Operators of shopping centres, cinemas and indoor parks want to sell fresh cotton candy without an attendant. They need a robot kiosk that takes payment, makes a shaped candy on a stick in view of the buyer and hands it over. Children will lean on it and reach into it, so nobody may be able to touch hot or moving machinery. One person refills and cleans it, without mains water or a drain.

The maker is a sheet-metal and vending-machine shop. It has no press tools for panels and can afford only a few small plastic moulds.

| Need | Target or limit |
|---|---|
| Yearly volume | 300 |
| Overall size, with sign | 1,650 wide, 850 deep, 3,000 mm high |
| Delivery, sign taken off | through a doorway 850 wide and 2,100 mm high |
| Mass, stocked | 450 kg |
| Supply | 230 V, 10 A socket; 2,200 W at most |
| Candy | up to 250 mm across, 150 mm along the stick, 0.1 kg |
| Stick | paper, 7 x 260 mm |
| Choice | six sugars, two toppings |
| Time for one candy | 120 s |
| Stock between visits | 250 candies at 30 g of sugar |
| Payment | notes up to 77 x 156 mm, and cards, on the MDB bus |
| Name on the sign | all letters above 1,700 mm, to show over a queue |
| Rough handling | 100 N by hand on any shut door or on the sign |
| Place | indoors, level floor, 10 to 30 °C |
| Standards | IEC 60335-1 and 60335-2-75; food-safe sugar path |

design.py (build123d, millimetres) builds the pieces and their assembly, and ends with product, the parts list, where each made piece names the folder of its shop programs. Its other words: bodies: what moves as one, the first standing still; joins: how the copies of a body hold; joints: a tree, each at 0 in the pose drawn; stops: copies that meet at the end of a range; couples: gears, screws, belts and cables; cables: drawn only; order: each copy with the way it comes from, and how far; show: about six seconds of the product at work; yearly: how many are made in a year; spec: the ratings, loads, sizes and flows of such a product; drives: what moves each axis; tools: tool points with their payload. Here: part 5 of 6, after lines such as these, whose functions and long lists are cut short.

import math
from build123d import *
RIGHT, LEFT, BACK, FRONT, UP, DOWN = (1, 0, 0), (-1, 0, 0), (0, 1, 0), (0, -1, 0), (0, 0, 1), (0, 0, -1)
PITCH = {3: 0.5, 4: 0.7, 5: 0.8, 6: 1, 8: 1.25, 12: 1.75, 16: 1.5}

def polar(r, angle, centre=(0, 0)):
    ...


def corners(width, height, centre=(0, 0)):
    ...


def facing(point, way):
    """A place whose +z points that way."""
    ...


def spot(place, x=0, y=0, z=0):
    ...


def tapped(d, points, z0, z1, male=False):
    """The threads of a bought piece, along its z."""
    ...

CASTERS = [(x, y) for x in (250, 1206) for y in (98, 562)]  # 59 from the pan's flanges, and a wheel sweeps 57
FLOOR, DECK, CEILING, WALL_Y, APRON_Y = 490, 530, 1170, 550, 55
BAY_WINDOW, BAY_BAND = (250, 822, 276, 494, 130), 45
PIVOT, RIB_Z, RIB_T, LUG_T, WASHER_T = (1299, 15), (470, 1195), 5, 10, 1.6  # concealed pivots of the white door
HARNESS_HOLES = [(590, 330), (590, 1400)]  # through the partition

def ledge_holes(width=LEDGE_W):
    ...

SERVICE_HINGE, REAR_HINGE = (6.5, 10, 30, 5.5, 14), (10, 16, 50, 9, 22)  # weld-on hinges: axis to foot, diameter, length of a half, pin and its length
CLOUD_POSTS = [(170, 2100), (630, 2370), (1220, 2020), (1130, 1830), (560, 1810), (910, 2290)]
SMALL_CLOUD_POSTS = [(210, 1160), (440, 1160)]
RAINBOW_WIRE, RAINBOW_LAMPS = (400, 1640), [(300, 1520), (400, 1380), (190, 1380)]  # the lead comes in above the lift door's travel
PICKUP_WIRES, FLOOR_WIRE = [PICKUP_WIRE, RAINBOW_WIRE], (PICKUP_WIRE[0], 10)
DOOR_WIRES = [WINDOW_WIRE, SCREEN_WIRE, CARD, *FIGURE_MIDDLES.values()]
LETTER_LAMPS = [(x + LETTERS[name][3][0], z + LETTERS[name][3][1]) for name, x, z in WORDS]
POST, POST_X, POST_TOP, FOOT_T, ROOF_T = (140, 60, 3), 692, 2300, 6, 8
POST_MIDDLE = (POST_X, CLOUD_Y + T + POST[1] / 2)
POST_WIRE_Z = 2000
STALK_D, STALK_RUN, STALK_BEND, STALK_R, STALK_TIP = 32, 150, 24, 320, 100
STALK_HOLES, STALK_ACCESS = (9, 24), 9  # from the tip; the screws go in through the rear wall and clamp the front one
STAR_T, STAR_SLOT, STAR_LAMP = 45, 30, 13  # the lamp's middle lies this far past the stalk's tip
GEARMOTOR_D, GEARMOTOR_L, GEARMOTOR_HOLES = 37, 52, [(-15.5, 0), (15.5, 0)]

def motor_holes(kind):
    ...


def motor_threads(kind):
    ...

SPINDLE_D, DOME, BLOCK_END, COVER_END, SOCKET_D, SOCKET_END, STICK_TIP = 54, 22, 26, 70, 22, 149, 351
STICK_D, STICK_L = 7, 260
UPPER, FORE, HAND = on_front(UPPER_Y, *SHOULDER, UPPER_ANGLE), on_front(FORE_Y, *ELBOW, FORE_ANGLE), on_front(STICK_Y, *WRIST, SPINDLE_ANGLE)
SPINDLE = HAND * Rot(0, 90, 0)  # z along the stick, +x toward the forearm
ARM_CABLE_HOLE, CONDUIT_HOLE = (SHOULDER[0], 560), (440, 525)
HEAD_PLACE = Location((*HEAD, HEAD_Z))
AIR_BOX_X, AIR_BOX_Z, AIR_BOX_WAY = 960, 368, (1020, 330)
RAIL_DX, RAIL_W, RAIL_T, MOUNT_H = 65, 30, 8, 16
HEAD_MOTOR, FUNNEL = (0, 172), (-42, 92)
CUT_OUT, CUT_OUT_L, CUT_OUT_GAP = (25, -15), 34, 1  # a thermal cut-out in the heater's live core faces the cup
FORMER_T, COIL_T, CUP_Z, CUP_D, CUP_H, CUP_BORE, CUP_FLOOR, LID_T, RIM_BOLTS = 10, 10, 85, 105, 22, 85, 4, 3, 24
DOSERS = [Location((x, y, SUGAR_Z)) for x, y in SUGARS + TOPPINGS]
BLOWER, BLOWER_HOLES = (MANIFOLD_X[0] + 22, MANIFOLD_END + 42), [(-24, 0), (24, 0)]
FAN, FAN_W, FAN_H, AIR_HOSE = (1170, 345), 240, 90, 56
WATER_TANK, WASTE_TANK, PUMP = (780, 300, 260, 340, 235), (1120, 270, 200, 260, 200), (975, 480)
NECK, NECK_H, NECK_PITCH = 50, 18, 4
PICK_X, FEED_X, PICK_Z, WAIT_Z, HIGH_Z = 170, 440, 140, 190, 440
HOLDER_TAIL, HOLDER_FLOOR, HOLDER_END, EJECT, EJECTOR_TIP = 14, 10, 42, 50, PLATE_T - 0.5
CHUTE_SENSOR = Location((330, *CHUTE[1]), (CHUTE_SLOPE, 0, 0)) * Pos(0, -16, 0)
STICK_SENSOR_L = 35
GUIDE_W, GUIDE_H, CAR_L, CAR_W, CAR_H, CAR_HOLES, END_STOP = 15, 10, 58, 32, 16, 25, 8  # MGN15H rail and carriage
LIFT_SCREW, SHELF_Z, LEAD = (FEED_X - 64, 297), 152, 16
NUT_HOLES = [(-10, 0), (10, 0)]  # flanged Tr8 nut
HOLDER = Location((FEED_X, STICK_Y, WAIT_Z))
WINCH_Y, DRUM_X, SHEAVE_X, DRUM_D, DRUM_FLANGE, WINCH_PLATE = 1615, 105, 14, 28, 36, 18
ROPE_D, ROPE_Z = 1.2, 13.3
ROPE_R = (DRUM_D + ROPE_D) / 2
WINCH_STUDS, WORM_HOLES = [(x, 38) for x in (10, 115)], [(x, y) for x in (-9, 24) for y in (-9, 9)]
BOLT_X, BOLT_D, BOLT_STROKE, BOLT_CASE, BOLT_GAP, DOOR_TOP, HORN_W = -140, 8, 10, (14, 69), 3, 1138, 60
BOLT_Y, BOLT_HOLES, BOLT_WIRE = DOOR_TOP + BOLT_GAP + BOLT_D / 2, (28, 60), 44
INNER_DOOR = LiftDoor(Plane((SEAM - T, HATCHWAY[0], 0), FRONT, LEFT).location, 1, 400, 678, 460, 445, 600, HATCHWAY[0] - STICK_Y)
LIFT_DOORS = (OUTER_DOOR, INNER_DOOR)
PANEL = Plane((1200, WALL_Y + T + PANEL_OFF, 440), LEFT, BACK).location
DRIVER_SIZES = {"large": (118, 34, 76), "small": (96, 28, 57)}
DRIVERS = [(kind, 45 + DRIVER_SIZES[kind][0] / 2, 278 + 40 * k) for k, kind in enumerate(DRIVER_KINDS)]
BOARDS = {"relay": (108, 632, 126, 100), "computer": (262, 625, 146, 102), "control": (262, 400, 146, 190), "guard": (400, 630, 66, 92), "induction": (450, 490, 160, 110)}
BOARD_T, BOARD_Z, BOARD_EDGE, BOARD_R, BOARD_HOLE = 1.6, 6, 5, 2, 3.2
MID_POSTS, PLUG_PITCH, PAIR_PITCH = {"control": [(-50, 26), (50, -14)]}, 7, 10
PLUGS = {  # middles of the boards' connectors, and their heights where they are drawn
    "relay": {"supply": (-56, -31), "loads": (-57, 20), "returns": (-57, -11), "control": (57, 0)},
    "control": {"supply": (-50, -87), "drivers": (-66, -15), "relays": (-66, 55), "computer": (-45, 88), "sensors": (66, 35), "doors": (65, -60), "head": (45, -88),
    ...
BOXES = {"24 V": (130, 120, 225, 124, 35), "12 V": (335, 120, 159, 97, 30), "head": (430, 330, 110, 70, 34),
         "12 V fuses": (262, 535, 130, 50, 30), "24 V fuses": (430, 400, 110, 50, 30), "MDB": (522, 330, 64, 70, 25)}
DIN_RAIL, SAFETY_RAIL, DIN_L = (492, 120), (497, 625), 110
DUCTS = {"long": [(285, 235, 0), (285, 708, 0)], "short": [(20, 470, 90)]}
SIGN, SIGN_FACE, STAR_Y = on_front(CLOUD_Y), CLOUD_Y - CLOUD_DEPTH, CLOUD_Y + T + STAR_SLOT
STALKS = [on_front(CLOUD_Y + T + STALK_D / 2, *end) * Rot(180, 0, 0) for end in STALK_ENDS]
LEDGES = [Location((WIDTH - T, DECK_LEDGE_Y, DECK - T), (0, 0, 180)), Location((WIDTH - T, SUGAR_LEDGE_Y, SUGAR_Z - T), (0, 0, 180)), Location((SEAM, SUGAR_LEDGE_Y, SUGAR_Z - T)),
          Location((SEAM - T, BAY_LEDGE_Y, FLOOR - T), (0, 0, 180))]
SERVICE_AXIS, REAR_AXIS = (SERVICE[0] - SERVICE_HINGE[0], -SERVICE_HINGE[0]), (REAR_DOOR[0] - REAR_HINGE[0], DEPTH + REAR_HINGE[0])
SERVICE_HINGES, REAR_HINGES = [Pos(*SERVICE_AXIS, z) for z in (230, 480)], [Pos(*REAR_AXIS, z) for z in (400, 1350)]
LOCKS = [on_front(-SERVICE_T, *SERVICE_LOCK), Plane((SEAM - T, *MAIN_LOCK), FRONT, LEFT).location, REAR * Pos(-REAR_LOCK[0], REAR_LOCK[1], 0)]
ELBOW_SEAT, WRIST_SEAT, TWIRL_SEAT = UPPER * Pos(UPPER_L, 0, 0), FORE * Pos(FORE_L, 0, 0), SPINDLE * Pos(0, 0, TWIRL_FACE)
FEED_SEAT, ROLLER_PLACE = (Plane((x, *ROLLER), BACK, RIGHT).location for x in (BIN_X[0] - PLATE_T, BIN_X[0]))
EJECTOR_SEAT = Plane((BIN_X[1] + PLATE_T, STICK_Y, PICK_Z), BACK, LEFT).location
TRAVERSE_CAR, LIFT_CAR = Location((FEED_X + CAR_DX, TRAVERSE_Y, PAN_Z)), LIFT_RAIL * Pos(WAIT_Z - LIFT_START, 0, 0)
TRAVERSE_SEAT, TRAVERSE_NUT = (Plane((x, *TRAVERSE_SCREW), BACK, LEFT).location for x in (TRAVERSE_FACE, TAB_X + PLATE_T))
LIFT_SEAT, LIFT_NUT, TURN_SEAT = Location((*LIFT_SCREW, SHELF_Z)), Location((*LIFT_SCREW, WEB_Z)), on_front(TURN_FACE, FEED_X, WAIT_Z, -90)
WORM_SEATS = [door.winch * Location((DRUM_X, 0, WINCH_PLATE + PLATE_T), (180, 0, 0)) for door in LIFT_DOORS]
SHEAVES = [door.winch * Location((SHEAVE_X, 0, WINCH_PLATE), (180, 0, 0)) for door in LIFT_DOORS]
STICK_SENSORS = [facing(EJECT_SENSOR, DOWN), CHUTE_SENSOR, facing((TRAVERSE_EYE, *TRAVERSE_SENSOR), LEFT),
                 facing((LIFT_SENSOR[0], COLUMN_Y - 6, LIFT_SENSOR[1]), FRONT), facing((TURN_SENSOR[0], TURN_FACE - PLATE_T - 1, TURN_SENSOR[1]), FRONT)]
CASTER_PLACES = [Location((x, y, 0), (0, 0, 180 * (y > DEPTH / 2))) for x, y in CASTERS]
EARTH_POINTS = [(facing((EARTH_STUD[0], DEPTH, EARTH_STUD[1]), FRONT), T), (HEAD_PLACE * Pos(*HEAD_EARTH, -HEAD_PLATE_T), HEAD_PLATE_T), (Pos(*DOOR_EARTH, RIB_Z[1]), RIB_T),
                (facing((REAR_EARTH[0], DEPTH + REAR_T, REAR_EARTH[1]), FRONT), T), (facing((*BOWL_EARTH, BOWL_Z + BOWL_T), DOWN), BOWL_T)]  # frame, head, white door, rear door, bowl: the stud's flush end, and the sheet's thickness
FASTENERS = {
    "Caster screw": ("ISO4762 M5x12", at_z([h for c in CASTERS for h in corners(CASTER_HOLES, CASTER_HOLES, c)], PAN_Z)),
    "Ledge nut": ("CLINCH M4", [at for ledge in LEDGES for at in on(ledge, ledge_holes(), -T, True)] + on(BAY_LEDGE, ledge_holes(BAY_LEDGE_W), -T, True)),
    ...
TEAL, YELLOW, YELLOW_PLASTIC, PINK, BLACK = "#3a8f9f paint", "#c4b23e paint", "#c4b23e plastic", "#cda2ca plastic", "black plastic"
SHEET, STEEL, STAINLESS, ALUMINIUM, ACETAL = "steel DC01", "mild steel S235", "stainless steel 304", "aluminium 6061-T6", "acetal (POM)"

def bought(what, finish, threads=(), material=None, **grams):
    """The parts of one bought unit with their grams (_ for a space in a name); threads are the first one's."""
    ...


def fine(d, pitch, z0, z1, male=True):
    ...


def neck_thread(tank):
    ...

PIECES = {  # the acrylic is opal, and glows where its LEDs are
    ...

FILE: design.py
    **bought("solenoid guard bolt 12 V 6 W, locked by its spring, 500 N, with safety contacts", "zinc steel",
             [{"male": False, "d": 4, "pitch": PITCH[4], "from": [0, CEILING - BOLT_Y, z], "to": [0, CEILING - BOLT_Y - 8, z]} for z in BOLT_HOLES], Bolt_case=170, Door_bolt=20),
    **bought("self-adhesive magnetic limit switch, 5 V", BLACK, Limit_switch=3),
    **bought("self-adhesive light curtain 420 long, sender and receiver, 5 V", BLACK, Light_curtain=35),
    **bought("rubber mount 20 x 16 with M6 studs", "black rubber", fine(6, 1, 0, -RAIL_T) + fine(6, 1, MOUNT_H, MOUNT_H + 12), Rubber_mount=20),
    **bought("brushless motor 57 x 76, 24 V 110 W 3500 rpm, tapped flange", "blackened steel", motor_threads("57 long"), Head_motor=885, Head_motor_shaft=15),
    **bought("elastic endless flat belt 8 x 440, stretched 4 % on its pulleys", "black rubber", material="rubber", Belt=6),
    **bought("litz induction coil on ferrite, 230 V 1200 W, potted in silicone for 4 kV, with 6 mm2 litz tails", "#c8502a plastic", Coil=300),
    **bought("thermal cut-out M4, 230 V 16 A, opens at 160 C, insulated for 4 kV", "stainless steel", fine(4, 0.7, 0, -CUT_OUT_L), Thermal_cutout=3),
    **bought("push-fit reducing tee, outlet 8 mm, inlets 10 mm and 6 mm, with two non-return valves", "stainless steel", material=STAINLESS, Wash_tee=45),
    **bought("thermocouple type K, M4, insulated junction", "stainless steel", fine(4, 0.7, 0, -20), Thermocouple=1.8),
    **bought("infrared temperature sensor M4, 5 V, to 380 C, PWM output", "stainless steel", fine(4, 0.7, 0, -20), Pyrometer=1.8),
    **bought("drain funnel 56 mm", "stainless steel", material=STAINLESS, Funnel=25),
    **bought("mist nozzle M6x0.75", "stainless steel", fine(6, 0.75, 0, -6), STAINLESS, Nozzle=9),
    **bought("sugar blower 24 V 40 W 40 mbar with pressure switch", BLACK, tapped(4, BLOWER_HOLES, 0, -8), Blower=230),
    **bought("silicone warming mat 24 V 30 W with thermostat and thermal fuse", "#c8502a plastic", Warming_mat=60),
    **bought("gear motor 37, 24 V 5 W 20 rpm 1 N m", "zinc steel", tapped(3, GEARMOTOR_HOLES, 0, -7), Doser_motor=170, Doser_shaft=5),
    **bought("gear motor 37, 24 V 5 W 20 rpm 1 N m, long shaft", "zinc steel", tapped(3, GEARMOTOR_HOLES, 0, -7), Feed_motor=170, Feed_shaft=6),
    **bought("boxed centrifugal fan 24 V 48 W", "zinc steel", tapped(4, corners(FAN_W - 20, FAN_W - 20), 0, 10), Fan=2600),
    **bought("aluminium air duct 56, 0.9 m, with two elbows", "aluminium", Air_duct=250),
    **bought("washable mesh filter 240 x 240", "aluminium", Filter=250),
    **bought("HDPE water can 20 L", "white plastic", neck_thread(WATER_TANK), "HDPE", Water_tank=950),
    **bought("HDPE waste can 10 L", "white plastic", neck_thread(WASTE_TANK), "HDPE", Waste_tank=560),
    **bought("vented can cap with quick coupling and float switch, 5 V", "white plastic", fine(NECK, NECK_PITCH, -14, 0, False), "PP", Can_cap=25),
    **bought("3/2 solenoid water valve 12 V 4 W", BLACK, Wash_valve=110),
    **bought("diaphragm water pump 24 V 12 W", BLACK, Pump=260),
    **bought("loudspeaker 8 ohm 5 W", BLACK, Speaker=130),
    **bought("captive linear stepper 35, 1 A 60 N, stroke 50", "blackened steel", tapped(3, motor_holes(35), 0, -8), Ejector_motor=190, Ejector_rod=14),
    **bought("MGN15H linear guide, 344 long, with end stops", "steel", tapped(3, corners(CAR_HOLES, CAR_HOLES), CAR_H, CAR_H - 5), Traverse_carriage=92, Traverse_rail=365),

    **bought("MGN15H linear guide, 374 long, with end stops", "steel", tapped(3, corners(CAR_HOLES, CAR_HOLES), CAR_H, CAR_H - 5), Lift_carriage=92, Lift_rail=395),
    **bought("stepper 42 x 40, 1.5 A 0.4 N m, with lead screw 8 x 16 and nut", "blackened steel", motor_threads(42), Traverse_motor=270, Traverse_screw=125),
    **bought("stepper 42 x 40, 1.5 A 0.4 N m, with lead screw 8 x 16 and nut", "brass", tapped(3, NUT_HOLES, 0, -3.5), Traverse_nut=18),
    **bought("stepper 57 x 56, 2.8 A 1.2 N m, tapped flange, with lead screw 8 x 16 and nut", "blackened steel", motor_threads(57), Lift_motor=680, Lift_screw=125),
    **bought("stepper 57 x 56, 2.8 A 1.2 N m, tapped flange, with lead screw 8 x 16 and nut", "brass", tapped(3, NUT_HOLES, 0, -3.5), Lift_nut=18),
    **bought("stepper 57 x 41, 2 A 0.55 N m, tapped flange", "blackened steel", motor_threads("57 short"), Turn_motor=475, Turn_shaft=14),
    **bought("self-locking worm gear motor 12 V 8 W 40 rpm 1 N m", "zinc steel", tapped(3, WORM_HOLES, 0, -7), Worm_motor=160, Worm_shaft=6),
    **bought("stepper driver DM556, 24 V 5.6 A", BLACK, Large_driver=260),
    **bought("stepper driver DM556, 24 V 5.6 A", "#2f8f5b plastic", Large_driver_plugs=16),
    **bought("stepper driver TB6600, 24 V 3.5 A", BLACK, Small_driver=150),
    **bought("stepper driver TB6600, 24 V 3.5 A", "#2f8f5b plastic", Small_driver_plugs=16),
    **bought("Android computer board with 4G module, 12 V 10 W", "#3a3f44 plastic", Computer=130),
    **bought("fan-cooled induction heating module 230 V 1200 W with fuse and isolated enable input", "#2e6b3c plastic", Induction_driver=520),
    **bought("power supply 230 V to 24 V 450 W with fuse", "aluminium", Motor_supply=850),
    **bought("power supply 230 V to 12 V 150 W with fuse", "aluminium", Logic_supply=480),
    **bought("brushless motor driver 24 V 8 A", BLACK, Head_driver=200),
    **bought("blade fuse block 12 V, 9 ways, 2 to 5 A", BLACK, Logic_fuses=120),
    **bought("blade fuse block 24 V, 6 ways, 2 to 10 A", BLACK, Motor_fuses=95),
    **bought("safety relay 12 V, monitored reset, prompt and delayed contacts", "#e0c020 plastic", Safety_relay=190),
    **bought("DIN rail 35 x 7.5, 110 long", "zinc steel", material="steel", DIN_rail=36),
    **bought("mains plug CEE 7/7, 230 V 16 A", BLACK, Mains_plug=45),
    **bought("contactor 2 x 25 A, coil 12 V", "#dcdcd4 plastic", Contactor=200),
    **bought("residual-current breaker 230 V 16 A 30 mA, main switch", "#dcdcd4 plastic", Breaker=190),
    **bought("self-adhesive slotted wire duct 30 x 40, 480 long", "#4f7fc0 plastic", material="PVC", Long_duct=110),
    **bought("self-adhesive slotted wire duct 30 x 40, 420 long", "#4f7fc0 plastic", material="PVC", Short_duct=90),
    "Stick": {"bought": "paper stick 7 x 260", "finish": "white plastic", "material": "card", "grams": 7, "prop": True},
}


# ---------------------------------------------------------------- how it holds together and moves
def copies(name, count, first=1):
    return [f"{name}-{n}" for n in range(first, first + count)]


def one(*names):
    return [f"{name}-1" for name in names]


def every(*names):
    return [copy for name in names for copy in copies(name, len(FASTENERS[name][1]))]


def earthing(n):
    return [f"Earth {part}-{n}" for part in ("stud", "washer", "nut")]


def joined(kind, host, *others):
    return [[other, host, kind] for other in others]


def paired(kind, these, those):
    return [[a, b, kind] for a, b in zip(these, those)]


def axis_of(place):
    return [round(v, 6) for v in place.z_axis.direction]


def hinge(name, on_body, place, **more):
    return {"name": name, "type": "hinge", "on": on_body, "moves": name, "at": list(spot(place)), "axis": axis_of(place), **more}


def slide(name, on_body, at, way, travel, **more):
    return {"name": name, "type": "slide", "on": on_body, "moves": name, "at": list(at), "axis": list(way), "range": travel, **more}


LETTER_NAMES = one("Small C", "First O", "First T", "Second T", "Second O", "Small N", "Big C", "Big A", "Big N", "Big D", "Big Y")
FIGURES, DOSER_NUMBERS = one("Round figure", "Heart figure", "Flower figure"), range(1, len(DOSERS) + 1)
LIT = LETTER_NAMES + one("Upper star", "Lower star") + ["Rainbow-1"] * len(RAINBOW_LAMPS) + FIGURES  # what carries each LED module
FIGURE_LEDS, DOORS = copies("LED module", 3, len(LIT) - 2), ("outer", "inner")
FLOOR_BUSH = f"Wire bush-{len(DOOR_WIRES + PICKUP_WIRES) + 1}"
CEILING_BUSHES, N = copies("Wire bush", 2, len(DOOR_WIRES + PICKUP_WIRES) + 2), len(DOSERS)
DRUM_RATIO = math.pi * ROPE_R / 180
HATCH_OPEN = INNER_DOOR.lift / DRUM_RATIO
THROUGH_HATCH = {"inner bolt": BOLT_STROKE, "inner drum": HATCH_OPEN}

BODIES = {
    "frame": [],
    "main door": one("Door skin", "Door tube", "Door stile", "Keeper", "Window frame", "Main pane", "Window tape", "Window LED strip", "Screen bezel", "Screen LED strip", "Monitor", "Note acceptor", "Cash box", "Card reader", "Reader face")
    + copies("Setting block", 2) + copies("Door rib", 2) + copies("Rib grommet", 2) + copies("Wire bush", len(DOOR_WIRES)) + FIGURES + FIGURE_LEDS + every("Door trim screw", "Screen screw") + earthing(3),
    "service door": one("Service face", "Service rim", "Service top rim", "Service lug", "Lock barrel", "Lock nut") + copies("Hinge cup", 2),
    "rear door": one("Rear door", "Rear lock barrel") + copies("Rear hinge cup", 2) + copies("Rear lug", 2) + ["Lock nut-3"] + earthing(4),
    "service lock": one("Lock plug", "Lock cam"),
    "main lock": ["Lock plug-2", "Lock cam-2"],
    "rear lock": one("Rear lock plug", "Rear lock cam"),
    "shoulder": one("Shoulder output", "Upper link", "Shoulder cap", "Elbow motor", "Motor cover", "Magnet") + ["Home sensor-2", "Home sensor nut-2"] + copies("Cover screw", 2) + every("Shoulder cap screw", "Elbow motor screw"),
    "elbow": one("Elbow output", "Forearm", "Elbow cap", "Wrist motor") + ["Motor cover-2", "Magnet-2", "Home sensor-3", "Home sensor nut-3"] + copies("Cover screw", 2, 3) + every("Elbow cap screw", "Wrist motor screw"),
    "wrist": one("Wrist output", "Wrist block", "Twirl motor", "Spindle cover", "Socket sensor") + ["Magnet-3"] + every("Block set screw", "Block screw", "Nose screw"),
    "twirl": one("Twirl shaft", "Socket", "Socket set screw") + copies("Plunger", 2),
    "stick": ["Stick-1"],
    "head": one("Head spindle", "Spindle pulley", "Head cup", "Inner disc", "Head lid", "Pipe bush", "Deflector") + copies("Inner ring", 2) + every("Spindle set screw", "Cup screw", "Rim bolt"),
    "head rotor": one("Head motor shaft", "Motor pulley", "Pulley set screw"),
    **{f"doser {n}": [f"{part}-{n}" for part in ("Doser shaft", "Drive dog", "Dog set screw", "Doser seal", "Dosing wheel")] for n in DOSER_NUMBERS},
    "feed roller": one("Feed shaft", "Feed roller", "Roller set screw"),
    "ejector": one("Ejector rod"),
    "traverse": one("Traverse carriage", "Traverse nut", "Column", "Motor shelf", "Nut tab", "Lift rail", "Lift motor") + ["Stick sensor-4", "Stick sensor nut-4"]
    + every("Column screw", "Traverse nut screw", "Lift rail screw", "Lift motor screw"),
    "traverse screw": one("Traverse screw"),
    "lift": one("Lift carriage", "Lift nut", "Lift slide", "Turn motor") + ["Stick sensor-5", "Stick sensor nut-5"] + every("Slide screw", "Lift nut screw", "Turn motor screw"),
    "lift screw": one("Lift screw"),
    "stick turn": one("Turn shaft", "Stick holder", "Holder set screw"),
    "next stick": ["Stick-2"],
    **{f"{name} door": [f"{name.title()} door-1", f"Rope eyelet-{n}", f"Rope screw-{n}", f"Rope nut-{n}", f"Magnet-{n + 3}"] for n, name in enumerate(DOORS, 1)},
    **{f"{name} bolt": [f"Door bolt-{n}"] for n, name in enumerate(DOORS, 1)},
    **{f"caster {n}": [f"Caster-{n}"] for n in range(1, len(CASTERS) + 1)},
    **{f"{name} drum": [f"Worm shaft-{n}", f"Drum-{n}", f"Drum set screw-{n}"] for n, name in enumerate(DOORS, 1)},
}

CLINCHED = {"Chamber floor": ["Floor nut"], "Back wall": ["Wall nut", "Panel seat nut"], "Pickup shell": ["Shell nut"], "Ceiling": ["Ceiling nut"], "Shoulder bracket": ["Shoulder nut", "Box nut"],
            "Knife bracket": ["Knife nut"], "Collar": ["Bowl nut"], "Electrical panel": ["Panel nut"], "Partition": ["Partition nut"]}

JOINS = [  # welds are MIG stitches, and TIG on stainless steel
    *joined("weld", "Base pan-1", *one("Partition", "Back wall", "Main shell", "Pickup shell")),
    *joined("weld", "Partition-1", *one("Back wall", "Chamber floor", "Apron", "Ceiling", "Hatchway frame", "Main shell", "Roof plate", "Pickup shell", "Pickup front"), *copies("Ledge", 2, 3)),
    *joined("weld", "Main shell-1", *one("Rear frame", "Roof plate", "Back wall", "Ceiling", "Apron", "Air box"), *copies("Ledge", 2)),
    *joined("weld", "Pickup shell-1", *one("Rear frame", "Bay ledge", "Pickup tube")),
    *joined("weld", "Pickup front-1", "Pickup tube-1", *copies("Hinge pin", 2)),
    *joined("weld", "Rear frame-1", *copies("Rear hinge pin", 2)),
    *joined("weld", "Back wall-1", *one("Ceiling", "Chamber floor", "Air box"), *copies("Head rail", 2)),
    *joined("weld", "Apron-1", *one("Pivot lug", "Air box"), *copies("Head rail", 2)),
    *joined("weld", "Deck-1", "Collar-1"),
    *joined("weld", "Sugar deck-1", *copies("Drop spigot", N)),
    *joined("weld", "Hinge post-1", *one("Base pan", "Apron", "Pivot lug")),
    *joined("weld", "Ceiling-1", "Pivot lug-2"),
    *joined("weld", "Bay liner-1", *one("Bay floor", "Bay ceiling")),
    *joined("weld", "Door skin-1", *one("Door tube", "Door stile", "Keeper"), *copies("Door rib", 2)),
    *joined("weld", "Door stile-1", "Keeper-1", *copies("Door rib", 2)),
    *joined("weld", "Service face-1", *one("Service rim", "Service top rim", "Service lug")),
    *joined("weld", "Service rim-1", *copies("Hinge cup", 2)),
    *joined("weld", "Rear door-1", *copies("Rear hinge cup", 2), *copies("Rear lug", 2)),
    *joined("weld", "Sign post-1", *one("Sign foot", "Sign plate")),
    *joined("weld", "Sign plate-1", *copies("Stalk", 2)),
    *joined("weld", "Bin left side-1", *one("Hopper front", "Hopper rear", "Chute")),
    *joined("weld", "Bin right side-1", *one("Hopper front", "Hopper rear", "Chute", "Sensor tab")),
    *joined("weld", "Column-1", *one("Motor shelf", "Nut tab")),
    *paired("weld", one("Centre pipe", "Baffle", "Manifold"), one("Pipe bracket", "Bowl", "Sugar deck")),
    # self-clinching studs, standoffs and nuts: the sheet flows into their undercuts, which are drawn as plain shanks
    *joined("press", "Pickup front-1", *copies("Door stud", 10), *copies("Door stop", 2), "Bay tab stud-1"),
    *joined("press", "Partition-1", *copies("Door stud", 10, 11), *copies("Door stop", 2, 3)),
    *joined("press", "Electrical panel-1", *every("Board standoff")),
    *paired("press", every("Earth stud"), ["Rear frame-1", "Head plate-1", "Door rib-2", "Rear door-1", "Bowl-1"]),
    *paired("press", every("Ledge nut"), [ledge for ledge in (*copies("Ledge", len(LEDGES)), "Bay ledge-1") for _ in ledge_holes()]),
    *[join for host, nuts in CLINCHED.items() for join in joined("press", f"{host}-1", *every(*nuts))],
    *joined("press", "Bearing housing-1", *copies("Outer ring", 2)),
    *joined("press", "Head spindle-1", *copies("Inner ring", 2), "Pipe bush-1"),
    *joined("press", "Centre pipe-1", "Wash tee-1"),
    *paired("glue", copies("Canister", len(DOSERS)), copies("Doser base", len(DOSERS))),  # solvent cement
    *paired("snap", copies("Canister lid", len(DOSERS)), copies("Canister", len(DOSERS))),
    *paired("glue", copies("LED module", len(LIT)), LIT),
    *paired("glue", one("Window LED strip", "Screen LED strip", "Pickup LED strip", "Warming mat", "Arm rest", "Coil"),
            one("Window frame", "Screen bezel", "Pickup frame", "Sugar deck", "Chamber floor", "Coil former")),
    *paired("glue", copies("Door buffer", 2), one("Apron", "Ceiling")),
    *paired("glue", copies("Setting block", 5), one("Window frame", "Window frame", "Side frame", "Side frame", "Bay frame")),
    *paired("glue", copies("Limit switch", 4) + copies("Light curtain", 2), ["Track-1", "Track-1", "Track-3", "Track-3", "Track-1", "Track-2"]),
    *joined("glue", "Pickup shell-1", *copies("Bay reveal", 2)),  # a bead of polyurethane sealant, after coating
    *joined("glue", "Fan-1", "Air duct-1"),  # a hose clip and foil tape hold the duct on its spigot
    *paired("glue", copies("Magnet", 5), one("Upper link", "Forearm", "Spindle cover", "Outer door", "Inner door")),
    *joined("glue", "Cloud-1", *copies("Cloud spacer", len(CLOUD_POSTS))),
    *joined("glue", "Small cloud-1", *copies("Small cloud spacer", len(SMALL_CLOUD_POSTS))),
    *joined("glue", "Electrical panel-1", *copies("Long duct", 2), "Short duct-1"),
    *joined("glue", "Card reader-1", "Reader face-1"),  # the reader is bought whole, with its face
    *paired("glue", 2 * one("Window tape", "Side tape", "Bay tape"), one("Window frame", "Side frame", "Bay frame", "Main pane", "Side pane", "Bay pane")),
    *joined("press", "Door skin-1", *copies("Wire bush", len(DOOR_WIRES))),
    *joined("press", "Pickup front-1", *copies("Wire bush", len(PICKUP_WIRES), len(DOOR_WIRES) + 1)),
    *paired("press", [*copies("Sign bush", 2), FLOOR_BUSH], one("Roof plate", "Sign plate", "Bay floor")),
    *joined("press", "Bay ceiling-1", *CEILING_BUSHES),
    *joined("snap", "DIN rail-1", *one("Breaker", "Contactor")),
    *joined("snap", "DIN rail-2", "Safety relay-1"),
    *joined("rests", "Base pan-1", *one("Water tank", "Waste tank")),
    *joined("rests", "Head plate-1", "Funnel-1"),
    *joined("rests", "Sugar deck-1", *copies("Doser base", len(DOSERS))),
]

JOINTS = [
    hinge("shoulder", "frame", UPPER, range=[0, 128], after={**THROUGH_HATCH, "elbow": 12, "wrist": 20}),
    hinge("elbow", "shoulder", FORE, range=[-113, 42], after={**THROUGH_HATCH, "shoulder": 50}),
    hinge("wrist", "elbow", HAND, range=[-60, 125], after={**THROUGH_HATCH, "elbow": -23, "shoulder": 12}),
    hinge("twirl", "wrist", TWIRL_SEAT),
    slide("stick", "twirl", spot(SPINDLE), axis_of(SPINDLE), [0, SOCKET_END + STICK_L - STICK_TIP], comes_out=True, holds_by=one("Plunger", "Stick")),
    hinge("head rotor", "frame", HEAD_PLACE * Pos(*HEAD_MOTOR, 0)),
    hinge("head", "frame", HEAD_PLACE),
    *[hinge(f"doser {n}", "frame", at) for n, at in enumerate(DOSERS, 1)],
    hinge("feed roller", "frame", FEED_SEAT),
    slide("ejector", "frame", spot(EJECTOR_SEAT), LEFT, [0, EJECT]),
    slide("traverse", "frame", spot(TRAVERSE_CAR), RIGHT, [PICK_X - FEED_X, 0]),
    hinge("traverse screw", "frame", TRAVERSE_SEAT),
    slide("lift", "traverse", spot(LIFT_CAR), UP, [PICK_Z - WAIT_Z, HIGH_Z - WAIT_Z]),
    hinge("lift screw", "traverse", LIFT_SEAT),
    hinge("stick turn", "lift", facing(spot(HOLDER), BACK), range=[0, 90], after={"traverse": PICK_X - FEED_X}),
    slide("next stick", "stick turn", spot(HOLDER), UP, [0, HOLDER_END - HOLDER_FLOOR], comes_out=True),
    *[slide(f"{name} door", "frame", spot(door.winch, SHEAVE_X - ROPE_R, 0, ROPE_Z), DOWN, [-door.lift, 0], type="cord") for name, door in zip(DOORS, LIFT_DOORS)],
    *[hinge(f"{name} drum", "frame", seat, range=[0, door.lift / DRUM_RATIO], after={f"{name} bolt": BOLT_STROKE}) for name, seat, door in zip(DOORS, WORM_SEATS, LIFT_DOORS)],
    *[slide(f"{name} bolt", "frame", spot(door.bolt), axis_of(door.bolt), [0, BOLT_STROKE]) for name, door in zip(DOORS, LIFT_DOORS)],
    *[hinge(f"caster {n}", "frame", at) for n, at in enumerate(CASTER_PLACES, 1)],
    hinge("main lock", "frame", facing(spot(LOCKS[1]), RIGHT), range=[0, 90], holds_by=["Lock plug-2", "Lock barrel-2"]),
    hinge("service lock", "service door", LOCKS[0], range=[0, 90], holds_by=["Lock plug-1", "Lock barrel-1"]),
    hinge("rear lock", "rear door", LOCKS[2], range=[0, 90], holds_by=["Rear lock plug-1", "Rear lock barrel-1"]),
    hinge("main door", "frame", Pos(*PIVOT, RIB_Z[0]), range=[0, 108], after={"main lock": 90}, holds_by="hand"),
    hinge("service door", "frame", facing(spot(SERVICE_HINGES[0]), DOWN), range=[0, 150], after={"service lock": 90}, holds_by="hand"),
    hinge("rear door", "frame", REAR_HINGES[0], range=[0, 140], after={"rear lock": 90}, holds_by="hand"),
]

STOPS = [
    {"joint": "main door", "at": 0, "between": one("Door rib", "Door buffer")},
    *[{"joint": f"{name} bolt", "at": at, "between": [f"Door bolt-{n}", f"Bolt case-{n}"]} for n, name in enumerate(DOORS, 1) for at in (0, BOLT_STROKE)],
    {"joint": "next stick", "at": 0, "between": ["Stick-2", "Stick holder-1"]},
    *[{"joint": "ejector", "at": at, "between": one("Ejector rod", "Ejector motor")} for at in (0, EJECT)],
    *[{"joint": "traverse", "at": at, "between": one("Traverse carriage", "Traverse rail")} for at in (PICK_X - FEED_X, 0)],
    *[{"joint": "lift", "at": at - WAIT_Z, "between": one("Lift carriage", "Lift rail")} for at in (PICK_Z, HIGH_Z)],
    *[{"joint": f"{name} door", "at": at, "between": [f"{name.title()} door-1", f"Door stop-{2 * n + k + 1}"]} for n, name in enumerate(DOORS) for k, at in enumerate((0, -LIFT_DOORS[n].lift))],
]

COUPLES = [
    {"follows": "head", "drive": "head rotor", "between": one("Spindle pulley", "Motor pulley"), "belt": "Belt-1"},
    {"follows": "traverse screw", "drive": "traverse", "ratio": 360 / LEAD, "between": one("Traverse screw", "Traverse nut"), "unit": True},
    {"follows": "lift screw", "drive": "lift", "ratio": -360 / LEAD, "between": one("Lift screw", "Lift nut"), "unit": True},
    *[{"follows": f"{name} door", "drive": f"{name} drum", "ratio": -DRUM_RATIO, "drum": f"Drum-{n}"} for n, name in enumerate(DOORS, 1)],
]


def drive(joint, by, rated, peak, speed):
    return {"joint": joint, "by": by, "rated": rated, "peak": peak, "speed": speed, "brake": False}


DRIVES = [  # steppers run at about three quarters of their holding torque; planetary gearboxes pass 80 to 90 % (the elbow's bears 6 N m; the wrist's 3, and 5 for moments), lead screws 60 %
    drive("shoulder", one("Shoulder motor", "Shoulder output"), 8, 10, 60),
    drive("elbow", one("Elbow motor", "Elbow output"), 4, 5.4, 90),
    drive("wrist", one("Wrist motor", "Wrist output"), 3, 4, 120),
    drive("twirl", one("Twirl motor", "Twirl shaft"), 0.13, 0.18, 2400),
    drive("ejector", one("Ejector motor", "Ejector rod"), 45, 60, 40),
    drive("lift", one("Lift motor", "Lift screw"), 170, 280, 150),
    drive("traverse", one("Traverse motor", "Traverse screw"), 60, 94, 150),
    drive("stick turn", one("Turn motor", "Turn shaft"), 0.4, 0.55, 90),
    drive("head rotor", one("Head motor", "Head motor shaft"), 0.3, 0.6, 21000),
    drive("feed roller", one("Feed motor", "Feed shaft"), 1, 2, 120),
    *[drive(f"doser {n}", [f"Doser motor-{n}", f"Doser shaft-{n}"], 1, 2, 120) for n in DOSER_NUMBERS],
    *[drive(f"{name} drum", [f"Worm motor-{n}", f"Worm shaft-{n}"], 1, 1.6, 240) for n, name in enumerate(DOORS, 1)],
    *[drive(f"{name} bolt", [f"Bolt case-{n}", f"Door bolt-{n}"], 4, 6, 100) for n, name in enumerate(DOORS, 1)],
]


# ---------------------------------------------------------------- order of assembly
def named(names):
    return [n if n[0] == "@" or n.rpartition("-")[2].isdigit() else f"{n}-1" for n in ([names] if isinstance(names, str) else names)]


def put(names, way=None, travel=40):
    return {"put": named(names), **({"from": list(way), "travel": travel} if way else {})}


def via(names, *moves):
    """Straight moves from the place outward, each a way and a length."""
    return {"put": named(names), "path": [[v * length for v in way] for way, length in moves]}


def fasten(name, first=1, count=None, then=()):
    """Drives fasteners home along their own axes, after the moves that bring them there."""
    standard, places = FASTENERS[name]
    way = [-v if standard.startswith("ST") else v for v in axis_of(places[first - 1])]
    length = 3 if standard.startswith("CLINCH") else STICK_SENSOR_L + 2 if name == "Stick sensor nut" else 20 if standard.startswith("ISO403") else int(standard.split("x")[1]) + 6
    return via(copies(name, count or len(places) - first + 1, first), (way, length), *then)


def swung(name, axis, angle, *moves):
    """A door that is hung while it stands open, and then shut."""
    return {**via(name, *moves), "turn": {"at": [*axis, 0], "axis": list(UP), "angle": angle}}


def group(name, *steps):
    return {"group": name, "steps": list(steps)}


def out_of(place, turn=None):
    return axis_of(place * turn if turn else place)


def into(place):
    return [-v for v in axis_of(place)]


def lock_steps(n, barrel, plug):
    return [put([barrel, plug], out_of(LOCKS[n]), 80), put(f"Lock nut-{n + 1}", into(LOCKS[n]), 70)]


def clinched(host):
    return group(host, put(host), *[fasten(nuts) for nuts in CLINCHED[host]])


def ledge(n, name):
    return group(name, put(name), fasten("Ledge nut", 2 * n - 1, 2))


def earth_steps(n):
    return [put(f"Earth washer-{n}", out_of(EARTH_POINTS[n - 1][0]), 20), fasten("Earth nut", n, 1)]


def switch_steps(n, *then):
    return [put(f"Door switch-{n}", FRONT), fasten("Switch nut", 2 * n - 1, 1), fasten("Switch nut", 2 * n, 1, [(BACK, 10), *then])]


ALONG_STICK = out_of(SPINDLE)
ORDER = [
    # cabinet
    put("Base pan"),
    group("partition", put("Partition"), fasten("Door stud", 11), fasten("Door stop", 3), fasten("Partition nut"), put("Hatchway frame", RIGHT)),
    put("@partition", UP),
    clinched("Back wall"), put("@Back wall", UP),
    clinched("Chamber floor"), put("@Chamber floor", RIGHT), put("Apron", FRONT), clinched("Ceiling"), put("@Ceiling", FRONT), put(copies("Head rail", 2), DOWN), put("Air box", DOWN, 170),
    put("Hinge post", FRONT), put(copies("Pivot lug", 2), FRONT), ledge(3, "Ledge-3"), put("@Ledge-3", RIGHT), ledge(4, "Ledge-4"), put("@Ledge-4", LEFT),
    group("main shell", put("Main shell"), ledge(1, "Ledge-1"), ledge(2, "Ledge-2"), put(["@Ledge-1", "@Ledge-2"], LEFT), put("Roof plate", DOWN)),
    put("@main shell", RIGHT, 800),
    group("pickup shell", put("Pickup shell"), fasten("Shell nut"), ledge(5, "Bay ledge"), put("@Bay ledge", RIGHT)),
    put("@pickup shell", LEFT, 600),
    group("rear frame", put("Rear frame"), fasten("Earth stud", 1, 1), put(copies("Rear hinge pin", 2), BACK)),
    put("@rear frame", BACK),
    group("pickup front", put("Pickup front"), fasten("Door stud", 1, 10), fasten("Door stop", 1, 2), fasten("Bay tab stud"), put("Pickup tube", BACK), put(copies("Hinge pin", 2), FRONT)),
    put("@pickup front", FRONT),
    *[put([f"Caster plate-{n}", f"Caster-{n}"], DOWN, 80) for n in range(1, len(CASTERS) + 1)], fasten("Caster screw", then=[(UP, 70)]),
    # trim of the fixed faces
    put(copies("Wire bush", len(PICKUP_WIRES), len(DOOR_WIRES) + 1), BACK, 8),
    *[via(half, (RIGHT, 100), (BACK, 600)) for half in copies("Bay reveal", 2)], put(copies("Door buffer", 2), FRONT), put(["Large grommet-3", *copies("Small grommet", 3, 3)], UP, 8),
    put(copies("Large grommet", 2), RIGHT, 8), put(copies("Grommet", 3), FRONT, 8), put(copies("Small grommet", 2), UP, 8),
    group("pickup frame", put("Pickup frame"), put("Pickup LED strip", BACK)),
    group("rainbow", put("Rainbow"), put(copies("LED module", 3, 14), BACK)),
    put(["@pickup frame", "@rainbow"], FRONT), fasten("Pickup trim screw", then=[(BACK, 20), (DOWN, 50)]),
    group("small cloud", put("Small cloud"), put(copies("Small cloud spacer", 2), BACK, 60)),
    put("@small cloud", FRONT, 60), fasten("Small cloud screw"),
    # shoulder and arm
    group("forearm", put("Forearm"), put("Magnet-2", BACK), put("Home sensor-3", BACK), fasten("Home sensor nut", 3, 1), put(["Wrist motor", "Wrist output"], BACK), fasten("Wrist motor screw"),
          put("Motor cover-2", BACK, 80), fasten("Cover screw", 3), put("Wrist block", FRONT), fasten("Block set screw", then=[(ALONG_STICK, 10)]),
          put("Socket sensor", ALONG_STICK), put(["Twirl motor", "Twirl shaft"], ALONG_STICK, 70), fasten("Block screw"),
          group("spindle cover", put("Spindle cover"), put("Magnet-3", BACK)),
          put("@spindle cover", ALONG_STICK, 70), fasten("Nose screw"),
          group("socket", put("Socket"), put(copies("Plunger", 2), BACK)), put("@socket", ALONG_STICK), fasten("Socket set screw")),
    group("upper link", put("Upper link"), put("Magnet-1", BACK), put("Home sensor-2", BACK), fasten("Home sensor nut", 2, 1), put(["Elbow motor", "Elbow output"], BACK), fasten("Elbow motor screw"),
          put("Motor cover-1", BACK, 80), fasten("Cover screw", 1, 2), put("@forearm", FRONT), put("Elbow cap", FRONT), fasten("Elbow cap screw")),
    group("shoulder", put("Shoulder bracket"), fasten("Shoulder nut"), fasten("Box nut"), put(["Shoulder motor", "Shoulder output"], BACK, 130), fasten("Shoulder motor screw"), put("Home sensor-1", FRONT), fasten("Home sensor nut", 1, 1)),
    put("@shoulder", RIGHT), fasten("Shoulder bolt"), group("shoulder box", put("Shoulder box"), put("Arm socket", RIGHT), put("Arm socket nut", LEFT, 20)),
    put("@shoulder box", RIGHT, 80), fasten("Box screw"), put("Arm rest", UP),
    # spinning head
    group("head", put("Head plate"), fasten("Earth stud", 2, 1), *earth_steps(2),
          group("pipe", put("Pipe bracket"), put("Centre pipe", DOWN, 150)),
          group("housing", put("Bearing housing"), put(["Outer ring-1", "Inner ring-1"], DOWN), put(["Outer ring-2", "Inner ring-2"], UP)),
          put("@housing", UP), fasten("Housing screw"), put("Coil former", UP), fasten("Former screw"), put("Coil", UP), via(["Thermocouple", "Pyrometer", "Thermal cutout"], (DOWN, 26)), fasten("Probe nut"),
          put("Head spindle", UP, 130), put("Spindle pulley", DOWN), fasten("Spindle set screw"),
          put("Head cup", UP), put("Inner disc", UP), fasten("Cup screw"), put("Pipe bush", UP),
          group("lid", put("Head lid"), put("Deflector", DOWN), fasten("Rim bolt", RIM_BOLTS + 1)), put("@lid", UP), fasten("Rim bolt", 1, RIM_BOLTS),
          put(["Head motor", "Head motor shaft"], UP), fasten("Head motor screw"), put("Motor pulley", DOWN), fasten("Pulley set screw"),
          {"put": ["Belt-1"], "in_place": "wound"},  # it is stretched over the flanges
          put("@pipe", DOWN, 160), fasten("Pipe screw"), put("Funnel", UP)),
    put(copies("Rubber mount", 4), UP, 150), put("@head", UP, 190), fasten("Mount nut", then=[(UP, 120)]),
    put("Wash tee", DOWN),
    group("deck", put("Deck"), clinched("Collar"), put("@Collar", UP),
          group("bowl", put("Bowl"), put("Baffle", UP, 110), fasten("Earth stud", 5, 1), *earth_steps(5), put("Nozzle", UP, 120), fasten("Nozzle nut")), put("@bowl", UP, 130), fasten("Bowl screw")),
    put("@deck", UP, 110), fasten("Deck screw", then=[(UP, 100)]),
    via("Splash plate", (FRONT, 10), (LEFT, 300), (FRONT, 600)), fasten("Wall screw", 1, 4, [(LEFT, 300)]), group("wall plate", put("Wall plate"), put("Camera", FRONT)), put("@wall plate", FRONT), fasten("Wall screw", 5),
    put("Side pane", RIGHT), group("side frame", put("Side frame"), put(["Side tape", *copies("Setting block", 2, 3)], LEFT)), put("@side frame", RIGHT), fasten("Side frame screw"),
    # ceiling, sugar and water
    group("knife", put("Knife bracket"), fasten("Knife nut"), put("Knife", FRONT), fasten("Knife screw"), put("Knife roller", FRONT), fasten("Knife roller screw"), fasten("Knife roller nut")),
    put("Fan", UP, 70), put("Filter", DOWN), fasten("Filter screw"), put("Air duct", BACK, 160), put(["@knife", "Lamp"], DOWN), fasten("Ceiling screw", then=[(DOWN, 90)]),
    group("sugar deck", put("Sugar deck"), put(copies("Drop spigot", N), UP), put("Manifold", DOWN), put("Warming mat", DOWN), via("Blower", (BACK, 12), (DOWN, 40)), fasten("Blower screw"),
          *[put([f"Doser motor-{n}", f"Doser shaft-{n}"], DOWN) for n in DOSER_NUMBERS],
          put(copies("Drive dog", N), UP), fasten("Dog set screw"), put(copies("Doser seal", 2 * N), UP), fasten("Doser screw")),
    put("@sugar deck", UP, 70), fasten("Sugar deck screw"),
    put(copies("Doser base", N), UP), put(copies("Dosing wheel", N), UP), put(copies("Shield", N), UP), fasten("Shield screw", then=[(UP, 20)]),
    via(copies("Canister", 2, N - 1), (UP, 20)), via(copies("Canister lid", 2, N - 1), (UP, 14)), via(copies("Canister", N - 2), (UP, 20)), via(copies("Canister lid", N - 2), (UP, 14)),
    put(["Pump", "Wash valve", *copies("Speaker", 2)], UP, 70), fasten("Pump screw"), fasten("Speaker screw", then=[(UP, 70)]),
    *[group(can, put(can), put(f"Can cap-{n}", UP, 70)) for n, can in enumerate(("Water tank", "Waste tank"), 1)], put("@Water tank", FRONT, 480), via("@Waste tank", (UP, 7), (FRONT, 420)),
    *switch_steps(1, (DOWN, 125), (FRONT, 120)), *switch_steps(2, (LEFT, 60), (FRONT, 60)),
    # lift doors
    *[step for n, name in enumerate(DOORS) for step in (
        group(f"{name} door", put(f"{name.title()} door"), put(f"Rope eyelet-{n + 1}", out_of(LIFT_DOORS[n].place)), fasten("Rope screw", n + 1, 1), fasten("Rope nut", n + 1, 1), put(f"Magnet-{n + 4}", out_of(LIFT_DOORS[n].place)),
              put(f"Track-{2 * n + 1}", out_of(LIFT_DOORS[n].place, Rot(0, 90, 0))),
              put(f"Track-{2 * n + 2}", out_of(LIFT_DOORS[n].place, Rot(0, -90, 0))),
              put(copies("Limit switch", 2, 2 * n + 1) + copies("Light curtain", 2) * (name == "outer"), out_of(LIFT_DOORS[n].place))),
        put(f"@{name} door", out_of(LIFT_DOORS[n].place), 60), fasten("Track nut", 8 * n + 1, 8),
        group(f"{name} winch", put(f"Winch bracket-{n + 1}"), put([f"Worm motor-{n + 1}", f"Worm shaft-{n + 1}"], into(WORM_SEATS[n])), fasten("Worm motor screw", 4 * n + 1, 4),
              put([f"Drum-{n + 1}", f"Sheave-{n + 1}"], out_of(WORM_SEATS[n])), fasten("Drum set screw", n + 1, 1), put(f"Shoulder screw-{n + 3}", out_of(SHEAVES[n])), fasten("Sheave nut", n + 1, 1)),
        via(f"@{name} winch", (out_of(LIFT_DOORS[n].place), 60), (DOWN, 100)), fasten("Winch nut", 2 * n + 1, 2, [(out_of(LIFT_DOORS[n].place), 50), (DOWN, 100)]))],
    # stick bin and handler
    *lock_steps(1, "Lock barrel-2", "Lock plug-2"),
    group("bin", put("Bin left side"), put(["Hopper front", "Hopper rear", "Chute"], RIGHT), put("Bin right side", RIGHT), put("Sensor tab", LEFT), put(["Feed motor", "Feed shaft"], LEFT), fasten("Feed motor screw"),
          put("Feed roller", RIGHT, 290), fasten("Roller set screw"), put(["Ejector motor", "Ejector rod"], RIGHT), fasten("Ejector screw"),
          put("Stick sensor-1", UP), fasten("Stick sensor nut", 1, 1), put("Stick sensor-2", into(CHUTE_SENSOR), 25), fasten("Stick sensor nut", 2, 1)),
    put("@bin", UP, 65), fasten("Bin screw", then=[(UP, 60)]),
    put(["Traverse rail", "Traverse carriage"], UP, 70), fasten("Traverse rail screw", then=[(UP, 50)]),
    group("lift", put("Column"), put(["Motor shelf", "Nut tab"], UP), put(["Lift rail", "Lift carriage"], FRONT), fasten("Lift rail screw"), put("Stick sensor-4", BACK), fasten("Stick sensor nut", 4, 1),
          put(["Lift motor", "Lift screw"], DOWN, 350), fasten("Lift motor screw"),
          group("slide", put("Lift slide"), put("Lift nut", DOWN), fasten("Lift nut screw"), put("Stick sensor-5", FRONT), fasten("Stick sensor nut", 5, 1)),
          put("@slide", UP, 320), fasten("Slide screw"), via(["Turn motor", "Turn shaft"], (BACK, 25.5), (DOWN, 100)), fasten("Turn motor screw"),
          put("Stick holder", FRONT), fasten("Holder set screw"),
          put("Traverse nut", RIGHT), fasten("Traverse nut screw"),
          group("traverse drive", put("Traverse bracket"), put(["Traverse motor", "Traverse screw"], RIGHT, 360), fasten("Traverse motor screw"), put("Stick sensor-3", RIGHT), fasten("Stick sensor nut", 3, 1)),
          put("@traverse drive", RIGHT, 360)),
    put("@lift", UP, 65), fasten("Column screw", then=[(UP, 50)]), fasten("Traverse bracket screw", then=[(UP, 70)]), put("Stick-2", UP, 300),
    group("bay liner", put("Bay liner"), put("Bay floor", DOWN), put(FLOOR_BUSH, DOWN), put("Bay ceiling", UP), put(CEILING_BUSHES, UP)),
    put("@bay liner", BACK, 700), fasten("Liner screw", then=[(UP, 300)]), put("Bay tab washer", BACK, 20), fasten("Bay tab nut", then=[(UP, 60)]), fasten("Bay tab screw", then=[(UP, 60)]),
    *[via([f"Bolt case-{n}", f"Door bolt-{n}"], (out_of(door.place), 30), (DOWN, 320), (BACK, BAY_WINDOW[0] - spot(door.bolt, z=70)[1]), (LEFT, 600)) for n, door in enumerate(LIFT_DOORS, 1)], fasten("Bolt screw", then=[(UP, 60)]), put("Bay pane", LEFT),
    group("bay frame", put("Bay frame"), put(["Bay tape", "Setting block-5"], RIGHT)), put("@bay frame", LEFT), fasten("Bay frame screw"),
    put("@upper link", FRONT), put("Shoulder cap", FRONT), fasten("Shoulder cap screw"), via("Arm plug", (RIGHT, 20), (UP, 250)), put("Stick-1", ALONG_STICK, 62),
    # electrics
    group("panel", put("Electrical panel"), fasten("Board standoff"), fasten("Panel nut"),
          *[put([f"Large driver-{n}", f"Large driver plugs-{n}"], BACK) for n in (1, 2, 3)], *[put([f"Small driver-{n}", f"Small driver plugs-{n}"], BACK) for n in (1, 2, 3, 4, 5)],
          put(["Motor supply", "Logic supply", "Head driver", "Logic fuses", "Motor fuses", "Payment adapter", *copies("DIN rail", 2)], BACK), fasten("Unit screw"), fasten("DIN rail screw"),
          put(["Contactor", "Breaker", "Safety relay"], BACK), put(["Relay board", "Control board", "Guard board", "Computer", "Induction driver"], BACK), fasten("Board screw"),
          put([*copies("Long duct", 2), "Short duct"], BACK)),
    put("@panel", BACK, 120), fasten("Panel screw", then=[(BACK, 80)]),
    put(["Stop button", "Reset button"], BACK, 50), via(copies("Button nut", 2), (FRONT, 42), (LEFT, 60)),
    put("Rear switch", BACK), via("Switch nut-5", (BACK, 70)), fasten("Switch nut", 6, 1, [(DOWN, 40), (BACK, 15), (LEFT, 12), (BACK, 60)]),
    put("Mains plug", BACK), put("Gland", BACK), via("Gland nut", (FRONT, 12), (UP, 60)), via("Earth washer", (FRONT, 20), (UP, 60)), fasten("Earth nut", 1, 1, [(UP, 60)]),
    # doors: their pivot screws and cams are fitted with the door standing open, where a straight driver reaches; the paths are those of the shut door
    group("main door", put("Door skin"), put(copies("Wire bush", len(DOOR_WIRES)), BACK), put("Door tube", BACK), put("Door stile", BACK, 50), put([*copies("Door rib", 2), "Keeper"], BACK, 50), put(copies("Rib grommet", 2), UP, 12),
          fasten("Earth stud", 3, 1), *earth_steps(3),
          group("window frame", put("Window frame"), put(["Window LED strip", "Window tape", *copies("Setting block", 2)], BACK)), group("screen bezel", put("Screen bezel"), put("Screen LED strip", BACK)),
          *[group(figure, put(figure), put(led, BACK)) for figure, led in zip(FIGURES, FIGURE_LEDS)],
          put("Main pane", FRONT), put(["@window frame", "@screen bezel", *[f"@{figure}" for figure in FIGURES]], FRONT), put("Note acceptor", FRONT, 120),
          put(["Card reader", "Reader face"], FRONT), fasten("Door trim screw"), put("Cash box", BACK, 80), put("Monitor", BACK), fasten("Screen screw")),
    put(copies("Pivot washer", 2), UP), put("@main door", FRONT, 130),
    via("Shoulder screw-1", (UP, 22), (BACK, 25), (DOWN, 180), (BACK, 60), (LEFT, 130)), via("Shoulder screw-2", (UP, 42), (BACK, 500), (UP, 200), (LEFT, 120)),
    via("Lock cam-2", (RIGHT, 4), (DOWN, 40), (RIGHT, 20)),
    group("rear door", put("Rear door"), put(copies("Rear lug", 2), FRONT), put(copies("Rear hinge cup", 2), LEFT), fasten("Earth stud", 4, 1), *earth_steps(4), *lock_steps(2, "Rear lock barrel", "Rear lock plug")),
    swung("@rear door", REAR_AXIS, 90, (UP, REAR_HINGE[-1] + 0.5), (BACK, 80)), via("Rear lock cam", (FRONT, 2.5), (LEFT, 10), (DOWN, 570), (FRONT, 34), (LEFT, 1100), (FRONT, 650)),
    group("service door", put("Service face"), put(["Service rim", "Service top rim", "Service lug"], BACK), put(copies("Hinge cup", 2), LEFT), *lock_steps(0, "Lock barrel-1", "Lock plug-1")),
    swung("@service door", SERVICE_AXIS, -90, (UP, SERVICE_HINGE[-1] + 0.5), (FRONT, 60)), via("Lock cam-1", (BACK, 27), (DOWN, 400)),
    # sign
    group("sign", put("Sign foot"), put("Sign post", UP), put("Sign plate", FRONT), put(copies("Stalk", 2), BACK), put("Sign bush-2", FRONT),
          group("cloud", put("Cloud"), put(copies("Cloud spacer", len(CLOUD_POSTS)), BACK, 90),
                *[group(letter, put(letter), put(f"LED module-{n}", BACK)) for n, letter in enumerate(LETTER_NAMES, 1)],
                put([f"@{letter}" for letter in LETTER_NAMES], FRONT), fasten("Letter screw")),
          put("@cloud", FRONT, 90), fasten("Cloud screw"), put(["Upper star", "Lower star"], FRONT), fasten("Star screw", then=[(BACK, 30)]), put(copies("LED module", 2, 12), BACK)),
    put("Sign bush-1", UP), put("@sign", UP, 200), fasten("Foot bolt"),
]

# ---------------------------------------------------------------- cables, hoses and ropes
def cable(d, *way, finish="black rubber"):
    """It runs through corner points, rounded to 3.5 diameters; the points after a body's name move with that body."""
    body, points = "frame", []
    for item in way:
        if isinstance(item, str):
            body = item
        else:
            points.append((body, Vector(*item)))
    legs = [b - a for (_, a), (_, b) in zip(points, points[1:])]
    through = [(*points[0], legs[0])]
    for k, (body, corner) in enumerate(points[1:-1]):
        a, b = legs[k], legs[k + 1]
        cut = min(3.5 * d * max(math.tan(math.radians(a.get_angle(b)) / 2), 0.3), a.length * (0.48 if k else 0.95), b.length * (0.48 if k + 2 < len(legs) else 0.95))
        through += [(body, corner - a.normalized() * cut, a), (body, corner + b.normalized() * cut, b)]
    through.append((*points[-1], legs[-1]))
    return {"d": d, "finish": finish, "through": [[body, [round(v, 2) for v in p], [round(v, 4) for v in way.normalized()]] for body, p, way in through]}


LANE_X, LANE_Y, OVER = ARM_CABLE_HOLE[0], HARNESS_HOLES[0][0], 58  # the riser beside the panel, and how high wires cross the panel
LOW_DUCT, HIGH_DUCT, SIDE_DUCT = DUCTS["long"][0][1], DUCTS["long"][1][1], DUCTS["short"][0][0]
RED, BROWN, BLUE_WIRE, EARTH, HOSE = "#c0281e plastic", "#7a4a26 plastic", "#2040c0 plastic", "#8fb52a plastic", "white plastic"


def lane(k):
    """Where cable k lies in a bundle."""
    return 6 * (k % 4) - 9, 6 * (k // 4 % 4) - 9


def plug(board, name, dx=0, dy=0):
    x, y, *high = PLUGS[board][name]
    return BOARDS[board][0] + x + dx, BOARDS[board][1] + y + dy, BOARD_Z + BOARD_T + sum(high)


def driver_pin(n, dx):
    kind, x, y = DRIVERS[n - 1]
    return x + dx, y + 5, DRIVER_SIZES[kind][2] + 14


def box_pin(name, dx, dy):
    x, y, _, _, high = BOXES[name]
    return x + dx, y + dy, high


def din_pin(side, end, dx=0):
    """A terminal of the contactor (-1) or the breaker (1), at the top (1) or the bottom (-1)."""
    return DIN_RAIL[0] + 19 * side + dx, DIN_RAIL[1] + 32 * end, 50


def on_panel(*points):
    return [spot(PANEL, *p) for p in points]


def jumper(d, a, b, high=OVER, finish="black rubber"):
    """A wire from one terminal of the panel to another."""
    high = max(high, a[2] + 3.7 * d, b[2] + 3.7 * d)
    return cable(d, *on_panel(a, (*a[:2], high), (*b[:2], high), b), finish=finish)


def riser(start, k, z, duct=LOW_DUCT):
    """From a terminal through a duct to the riser, and along that to a height."""
    (a, b), (x, y, top) = lane(k), start
    depth, high = LANE_Y + b - PANEL.position.Y, max(OVER + 12, top + 20)
    if y < DRIVERS[-1][2] + 10 and x < 100:
        way = [(SIDE_DUCT + a, y, high), (SIDE_DUCT + a, y, depth), (SIDE_DUCT + a, duct + a, depth)]
    else:
        way = [(x, duct + a, high), (x, duct + a, depth)]
    return [*on_panel(start, (x, y, high), *way), (LANE_X + a, LANE_Y + b, PANEL.position.Z + duct + a), (LANE_X + a, LANE_Y + b, z)]


def to_bay(start, k, hole=0, duct=None):
    """Through a hole of the partition into the left column."""
    (a, b), z = lane(k), HARNESS_HOLES[hole][1]
    return [*riser(start, k, z + a, duct or (LOW_DUCT, HIGH_DUCT)[hole]), (550 + a, LANE_Y + b, z + a)]


def to_loft(start, k, x):
    """Through the back wall's upper opening."""
    a, b = lane(k)
    return [*riser(start, k, 1450 + a, HIGH_DUCT), (x, LANE_Y + b, 1450 + a), (x, 522 + b, 1450 + a)]


def to_ceiling(start, k, y):
    """Down from the loft, and forward over the ceiling."""
    a, b = lane(k)
    return [*to_loft(start, k, 968 + a), (968 + a, 522 + b, 1205 + b), (968 + a, y, 1205 + b)]


def to_base(start, x, z):
    """Straight down from a terminal, and up to the back wall's lower opening, from behind."""
    top = spot(PANEL, *start[:2], OVER + 30)
    return [spot(PANEL, *start), top, (top[0], top[1], 395), (x, LANE_Y, 370), (x, LANE_Y, z)]


def to_head(start, k, z):
    """Under the air box, and up through its grommet to a height."""
    (x, y), (a, b) = AIR_BOX_WAY, polar(11, 40 * k)
    return [*to_base(start, x + a, 325 + b), (x + a, y + b, 325 + b), (x + a, y + b, z)]


def over_bay(start, k):
    """Into the room above the bay's ceiling."""
    a, b = lane(k)
    return [*to_bay(start, k, 1), (470 + a, 400 + b, 1340 + a)]


def down_track(start, k, at, length, aside):
    """To the upper end of a sensor on a lift door's track; beside the track it passes the bay's ceiling."""
    top = max(1260 - at.position.Z, length / 2 + 60)
    return cable(2.5, *over_bay(start, k), spot(at, aside, top, 60), spot(at, aside, top, 2), spot(at, aside, length / 2 + 9, 2), spot(at, 0, length / 2 + 9, 3), spot(at, 0, length / 2, 3))


def to_door(start, k):
    """Past the canisters, and in a slack loop onto the white door."""
    a, b = lane(k)
    return [*to_loft(start, k, 1270 + a), (1320, 440, 1540 + b), (1320, 100, 1540 + b), (1290, 70, 1480 + b), "main door", (1255, 25 + a, 1560 + b)]


def to_slide(start, k):
    """In a loop that follows the traverse."""
    a, b = lane(k)
    return [*to_bay(start, k), (500, 540 + b, 330 + a), (200 + a, 540 + b, 330 + a), (200 + a, 540 + b, 200 + a), "traverse", (430 + a, 540 + b, 200 + a)]


def chain(d, lamps, lamp_y, y, body="frame"):
    """Two-core leads from each LED module to the next."""
    spans = [(a, b, math.degrees(math.atan2(b[1] - a[1], b[0] - a[0]))) for a, b in zip(lamps, lamps[1:])]
    ends = [(polar(-LEAD_OFF, angle, a), polar(LEAD_OFF, angle, b)) for a, b, angle in spans]
    return [cable(d, body, (x0, lamp_y, z0), (x0, y, z0), (x1, y, z1), (x1, lamp_y, z1)) for (x0, z0), (x1, z1) in ends]


def lamp_rim(lamp, toward):
    """Where a lead in the rainbow's channel meets an LED module."""
    x, z, _ = Vector(lamp) + (Vector(toward) - Vector(lamp)).normalized() * 10
    return x, CHANNEL_Y, z


def star_lead(k):
    """From the first letter's LED module up the post and through a stalk."""
    knee = (-STALK_TIP - STALK_R * math.tan(math.radians(STALK_BEND / 2)), 0)
    root, side = polar(knee[0] + STALK_TIP - STALK_RUN - 30, STALK_BEND, knee), 2 * k - 1
    lamp, y = spot(STALKS[k], *polar(STAR_LAMP - 10, 0), 8.5), POST_MIDDLE[1]
    return cable(2.5, (LETTER_LAMPS[0][0], SIGN_FACE - 3, LETTER_LAMPS[0][1] + 2 * side), (LETTER_LAMPS[0][0], 10, LETTER_LAMPS[0][1] + 2 * side), (POST_X - 5 * side, 10, POST_WIRE_Z), (POST_X - 5 * side, y, POST_WIRE_Z),
                 (POST_X - 5 * side, y, POST_TOP + 15), (POST_X - 110 * side, y, POST_TOP + 15), spot(STALKS[k], *root), spot(STALKS[k], knee[0], -6), spot(STALKS[k], -STALK_HOLES[0], -6, 8), lamp)


def rope(name, door):
    r, z = ROPE_R, ROPE_Z
    across = list(-door.winch.x_axis.direction)
    return {"d": ROPE_D, "finish": "stainless steel", "through": [
        ["frame", spot(door.winch, DRUM_X, r, z), across], ["frame", spot(door.winch, SHEAVE_X, r, z), across],
        ["frame", spot(door.winch, SHEAVE_X - r, 0, z), DOWN], [f"{name} door", spot(door.anchor, 0, 3.5, 2.5), DOWN]]}


def load(n):
    """Output n of the relay board."""
    return plug("relay", "loads", dy=2.5 * (n - 6.5))


def sensor(n):
    return plug("control", "sensors", dy=PLUG_PITCH * (n - 5))


def sensor_tail(n, run=20):
    """Straight into the end of one of the handler's sensors."""
    return spot(STICK_SENSORS[n], z=-STICK_SENSOR_L - run), spot(STICK_SENSORS[n], z=-STICK_SENSOR_L)


def switch(n):
    """Inputs 10 to 17 of the control board."""
    return plug("control", "switches", dx=PAIR_PITCH * (n - 13.5))


def solenoid(n):
    return plug("control", "solenoids", dy=PAIR_PITCH * (n - 2))


def logic_fuse(n):
    return box_pin("12 V fuses", 11 * (n - 5), 12)


def motor_fuse(n):
    return box_pin("24 V fuses", 14 * (n - 3.5), 12)


def safety_pin(n, end=1):
    """Terminal n of the safety relay: inputs at the top, supply and contacts at the bottom."""
    return SAFETY_RAIL[0] + 4.5 * (n - 4), SAFETY_RAIL[1] + 32 * end, 50
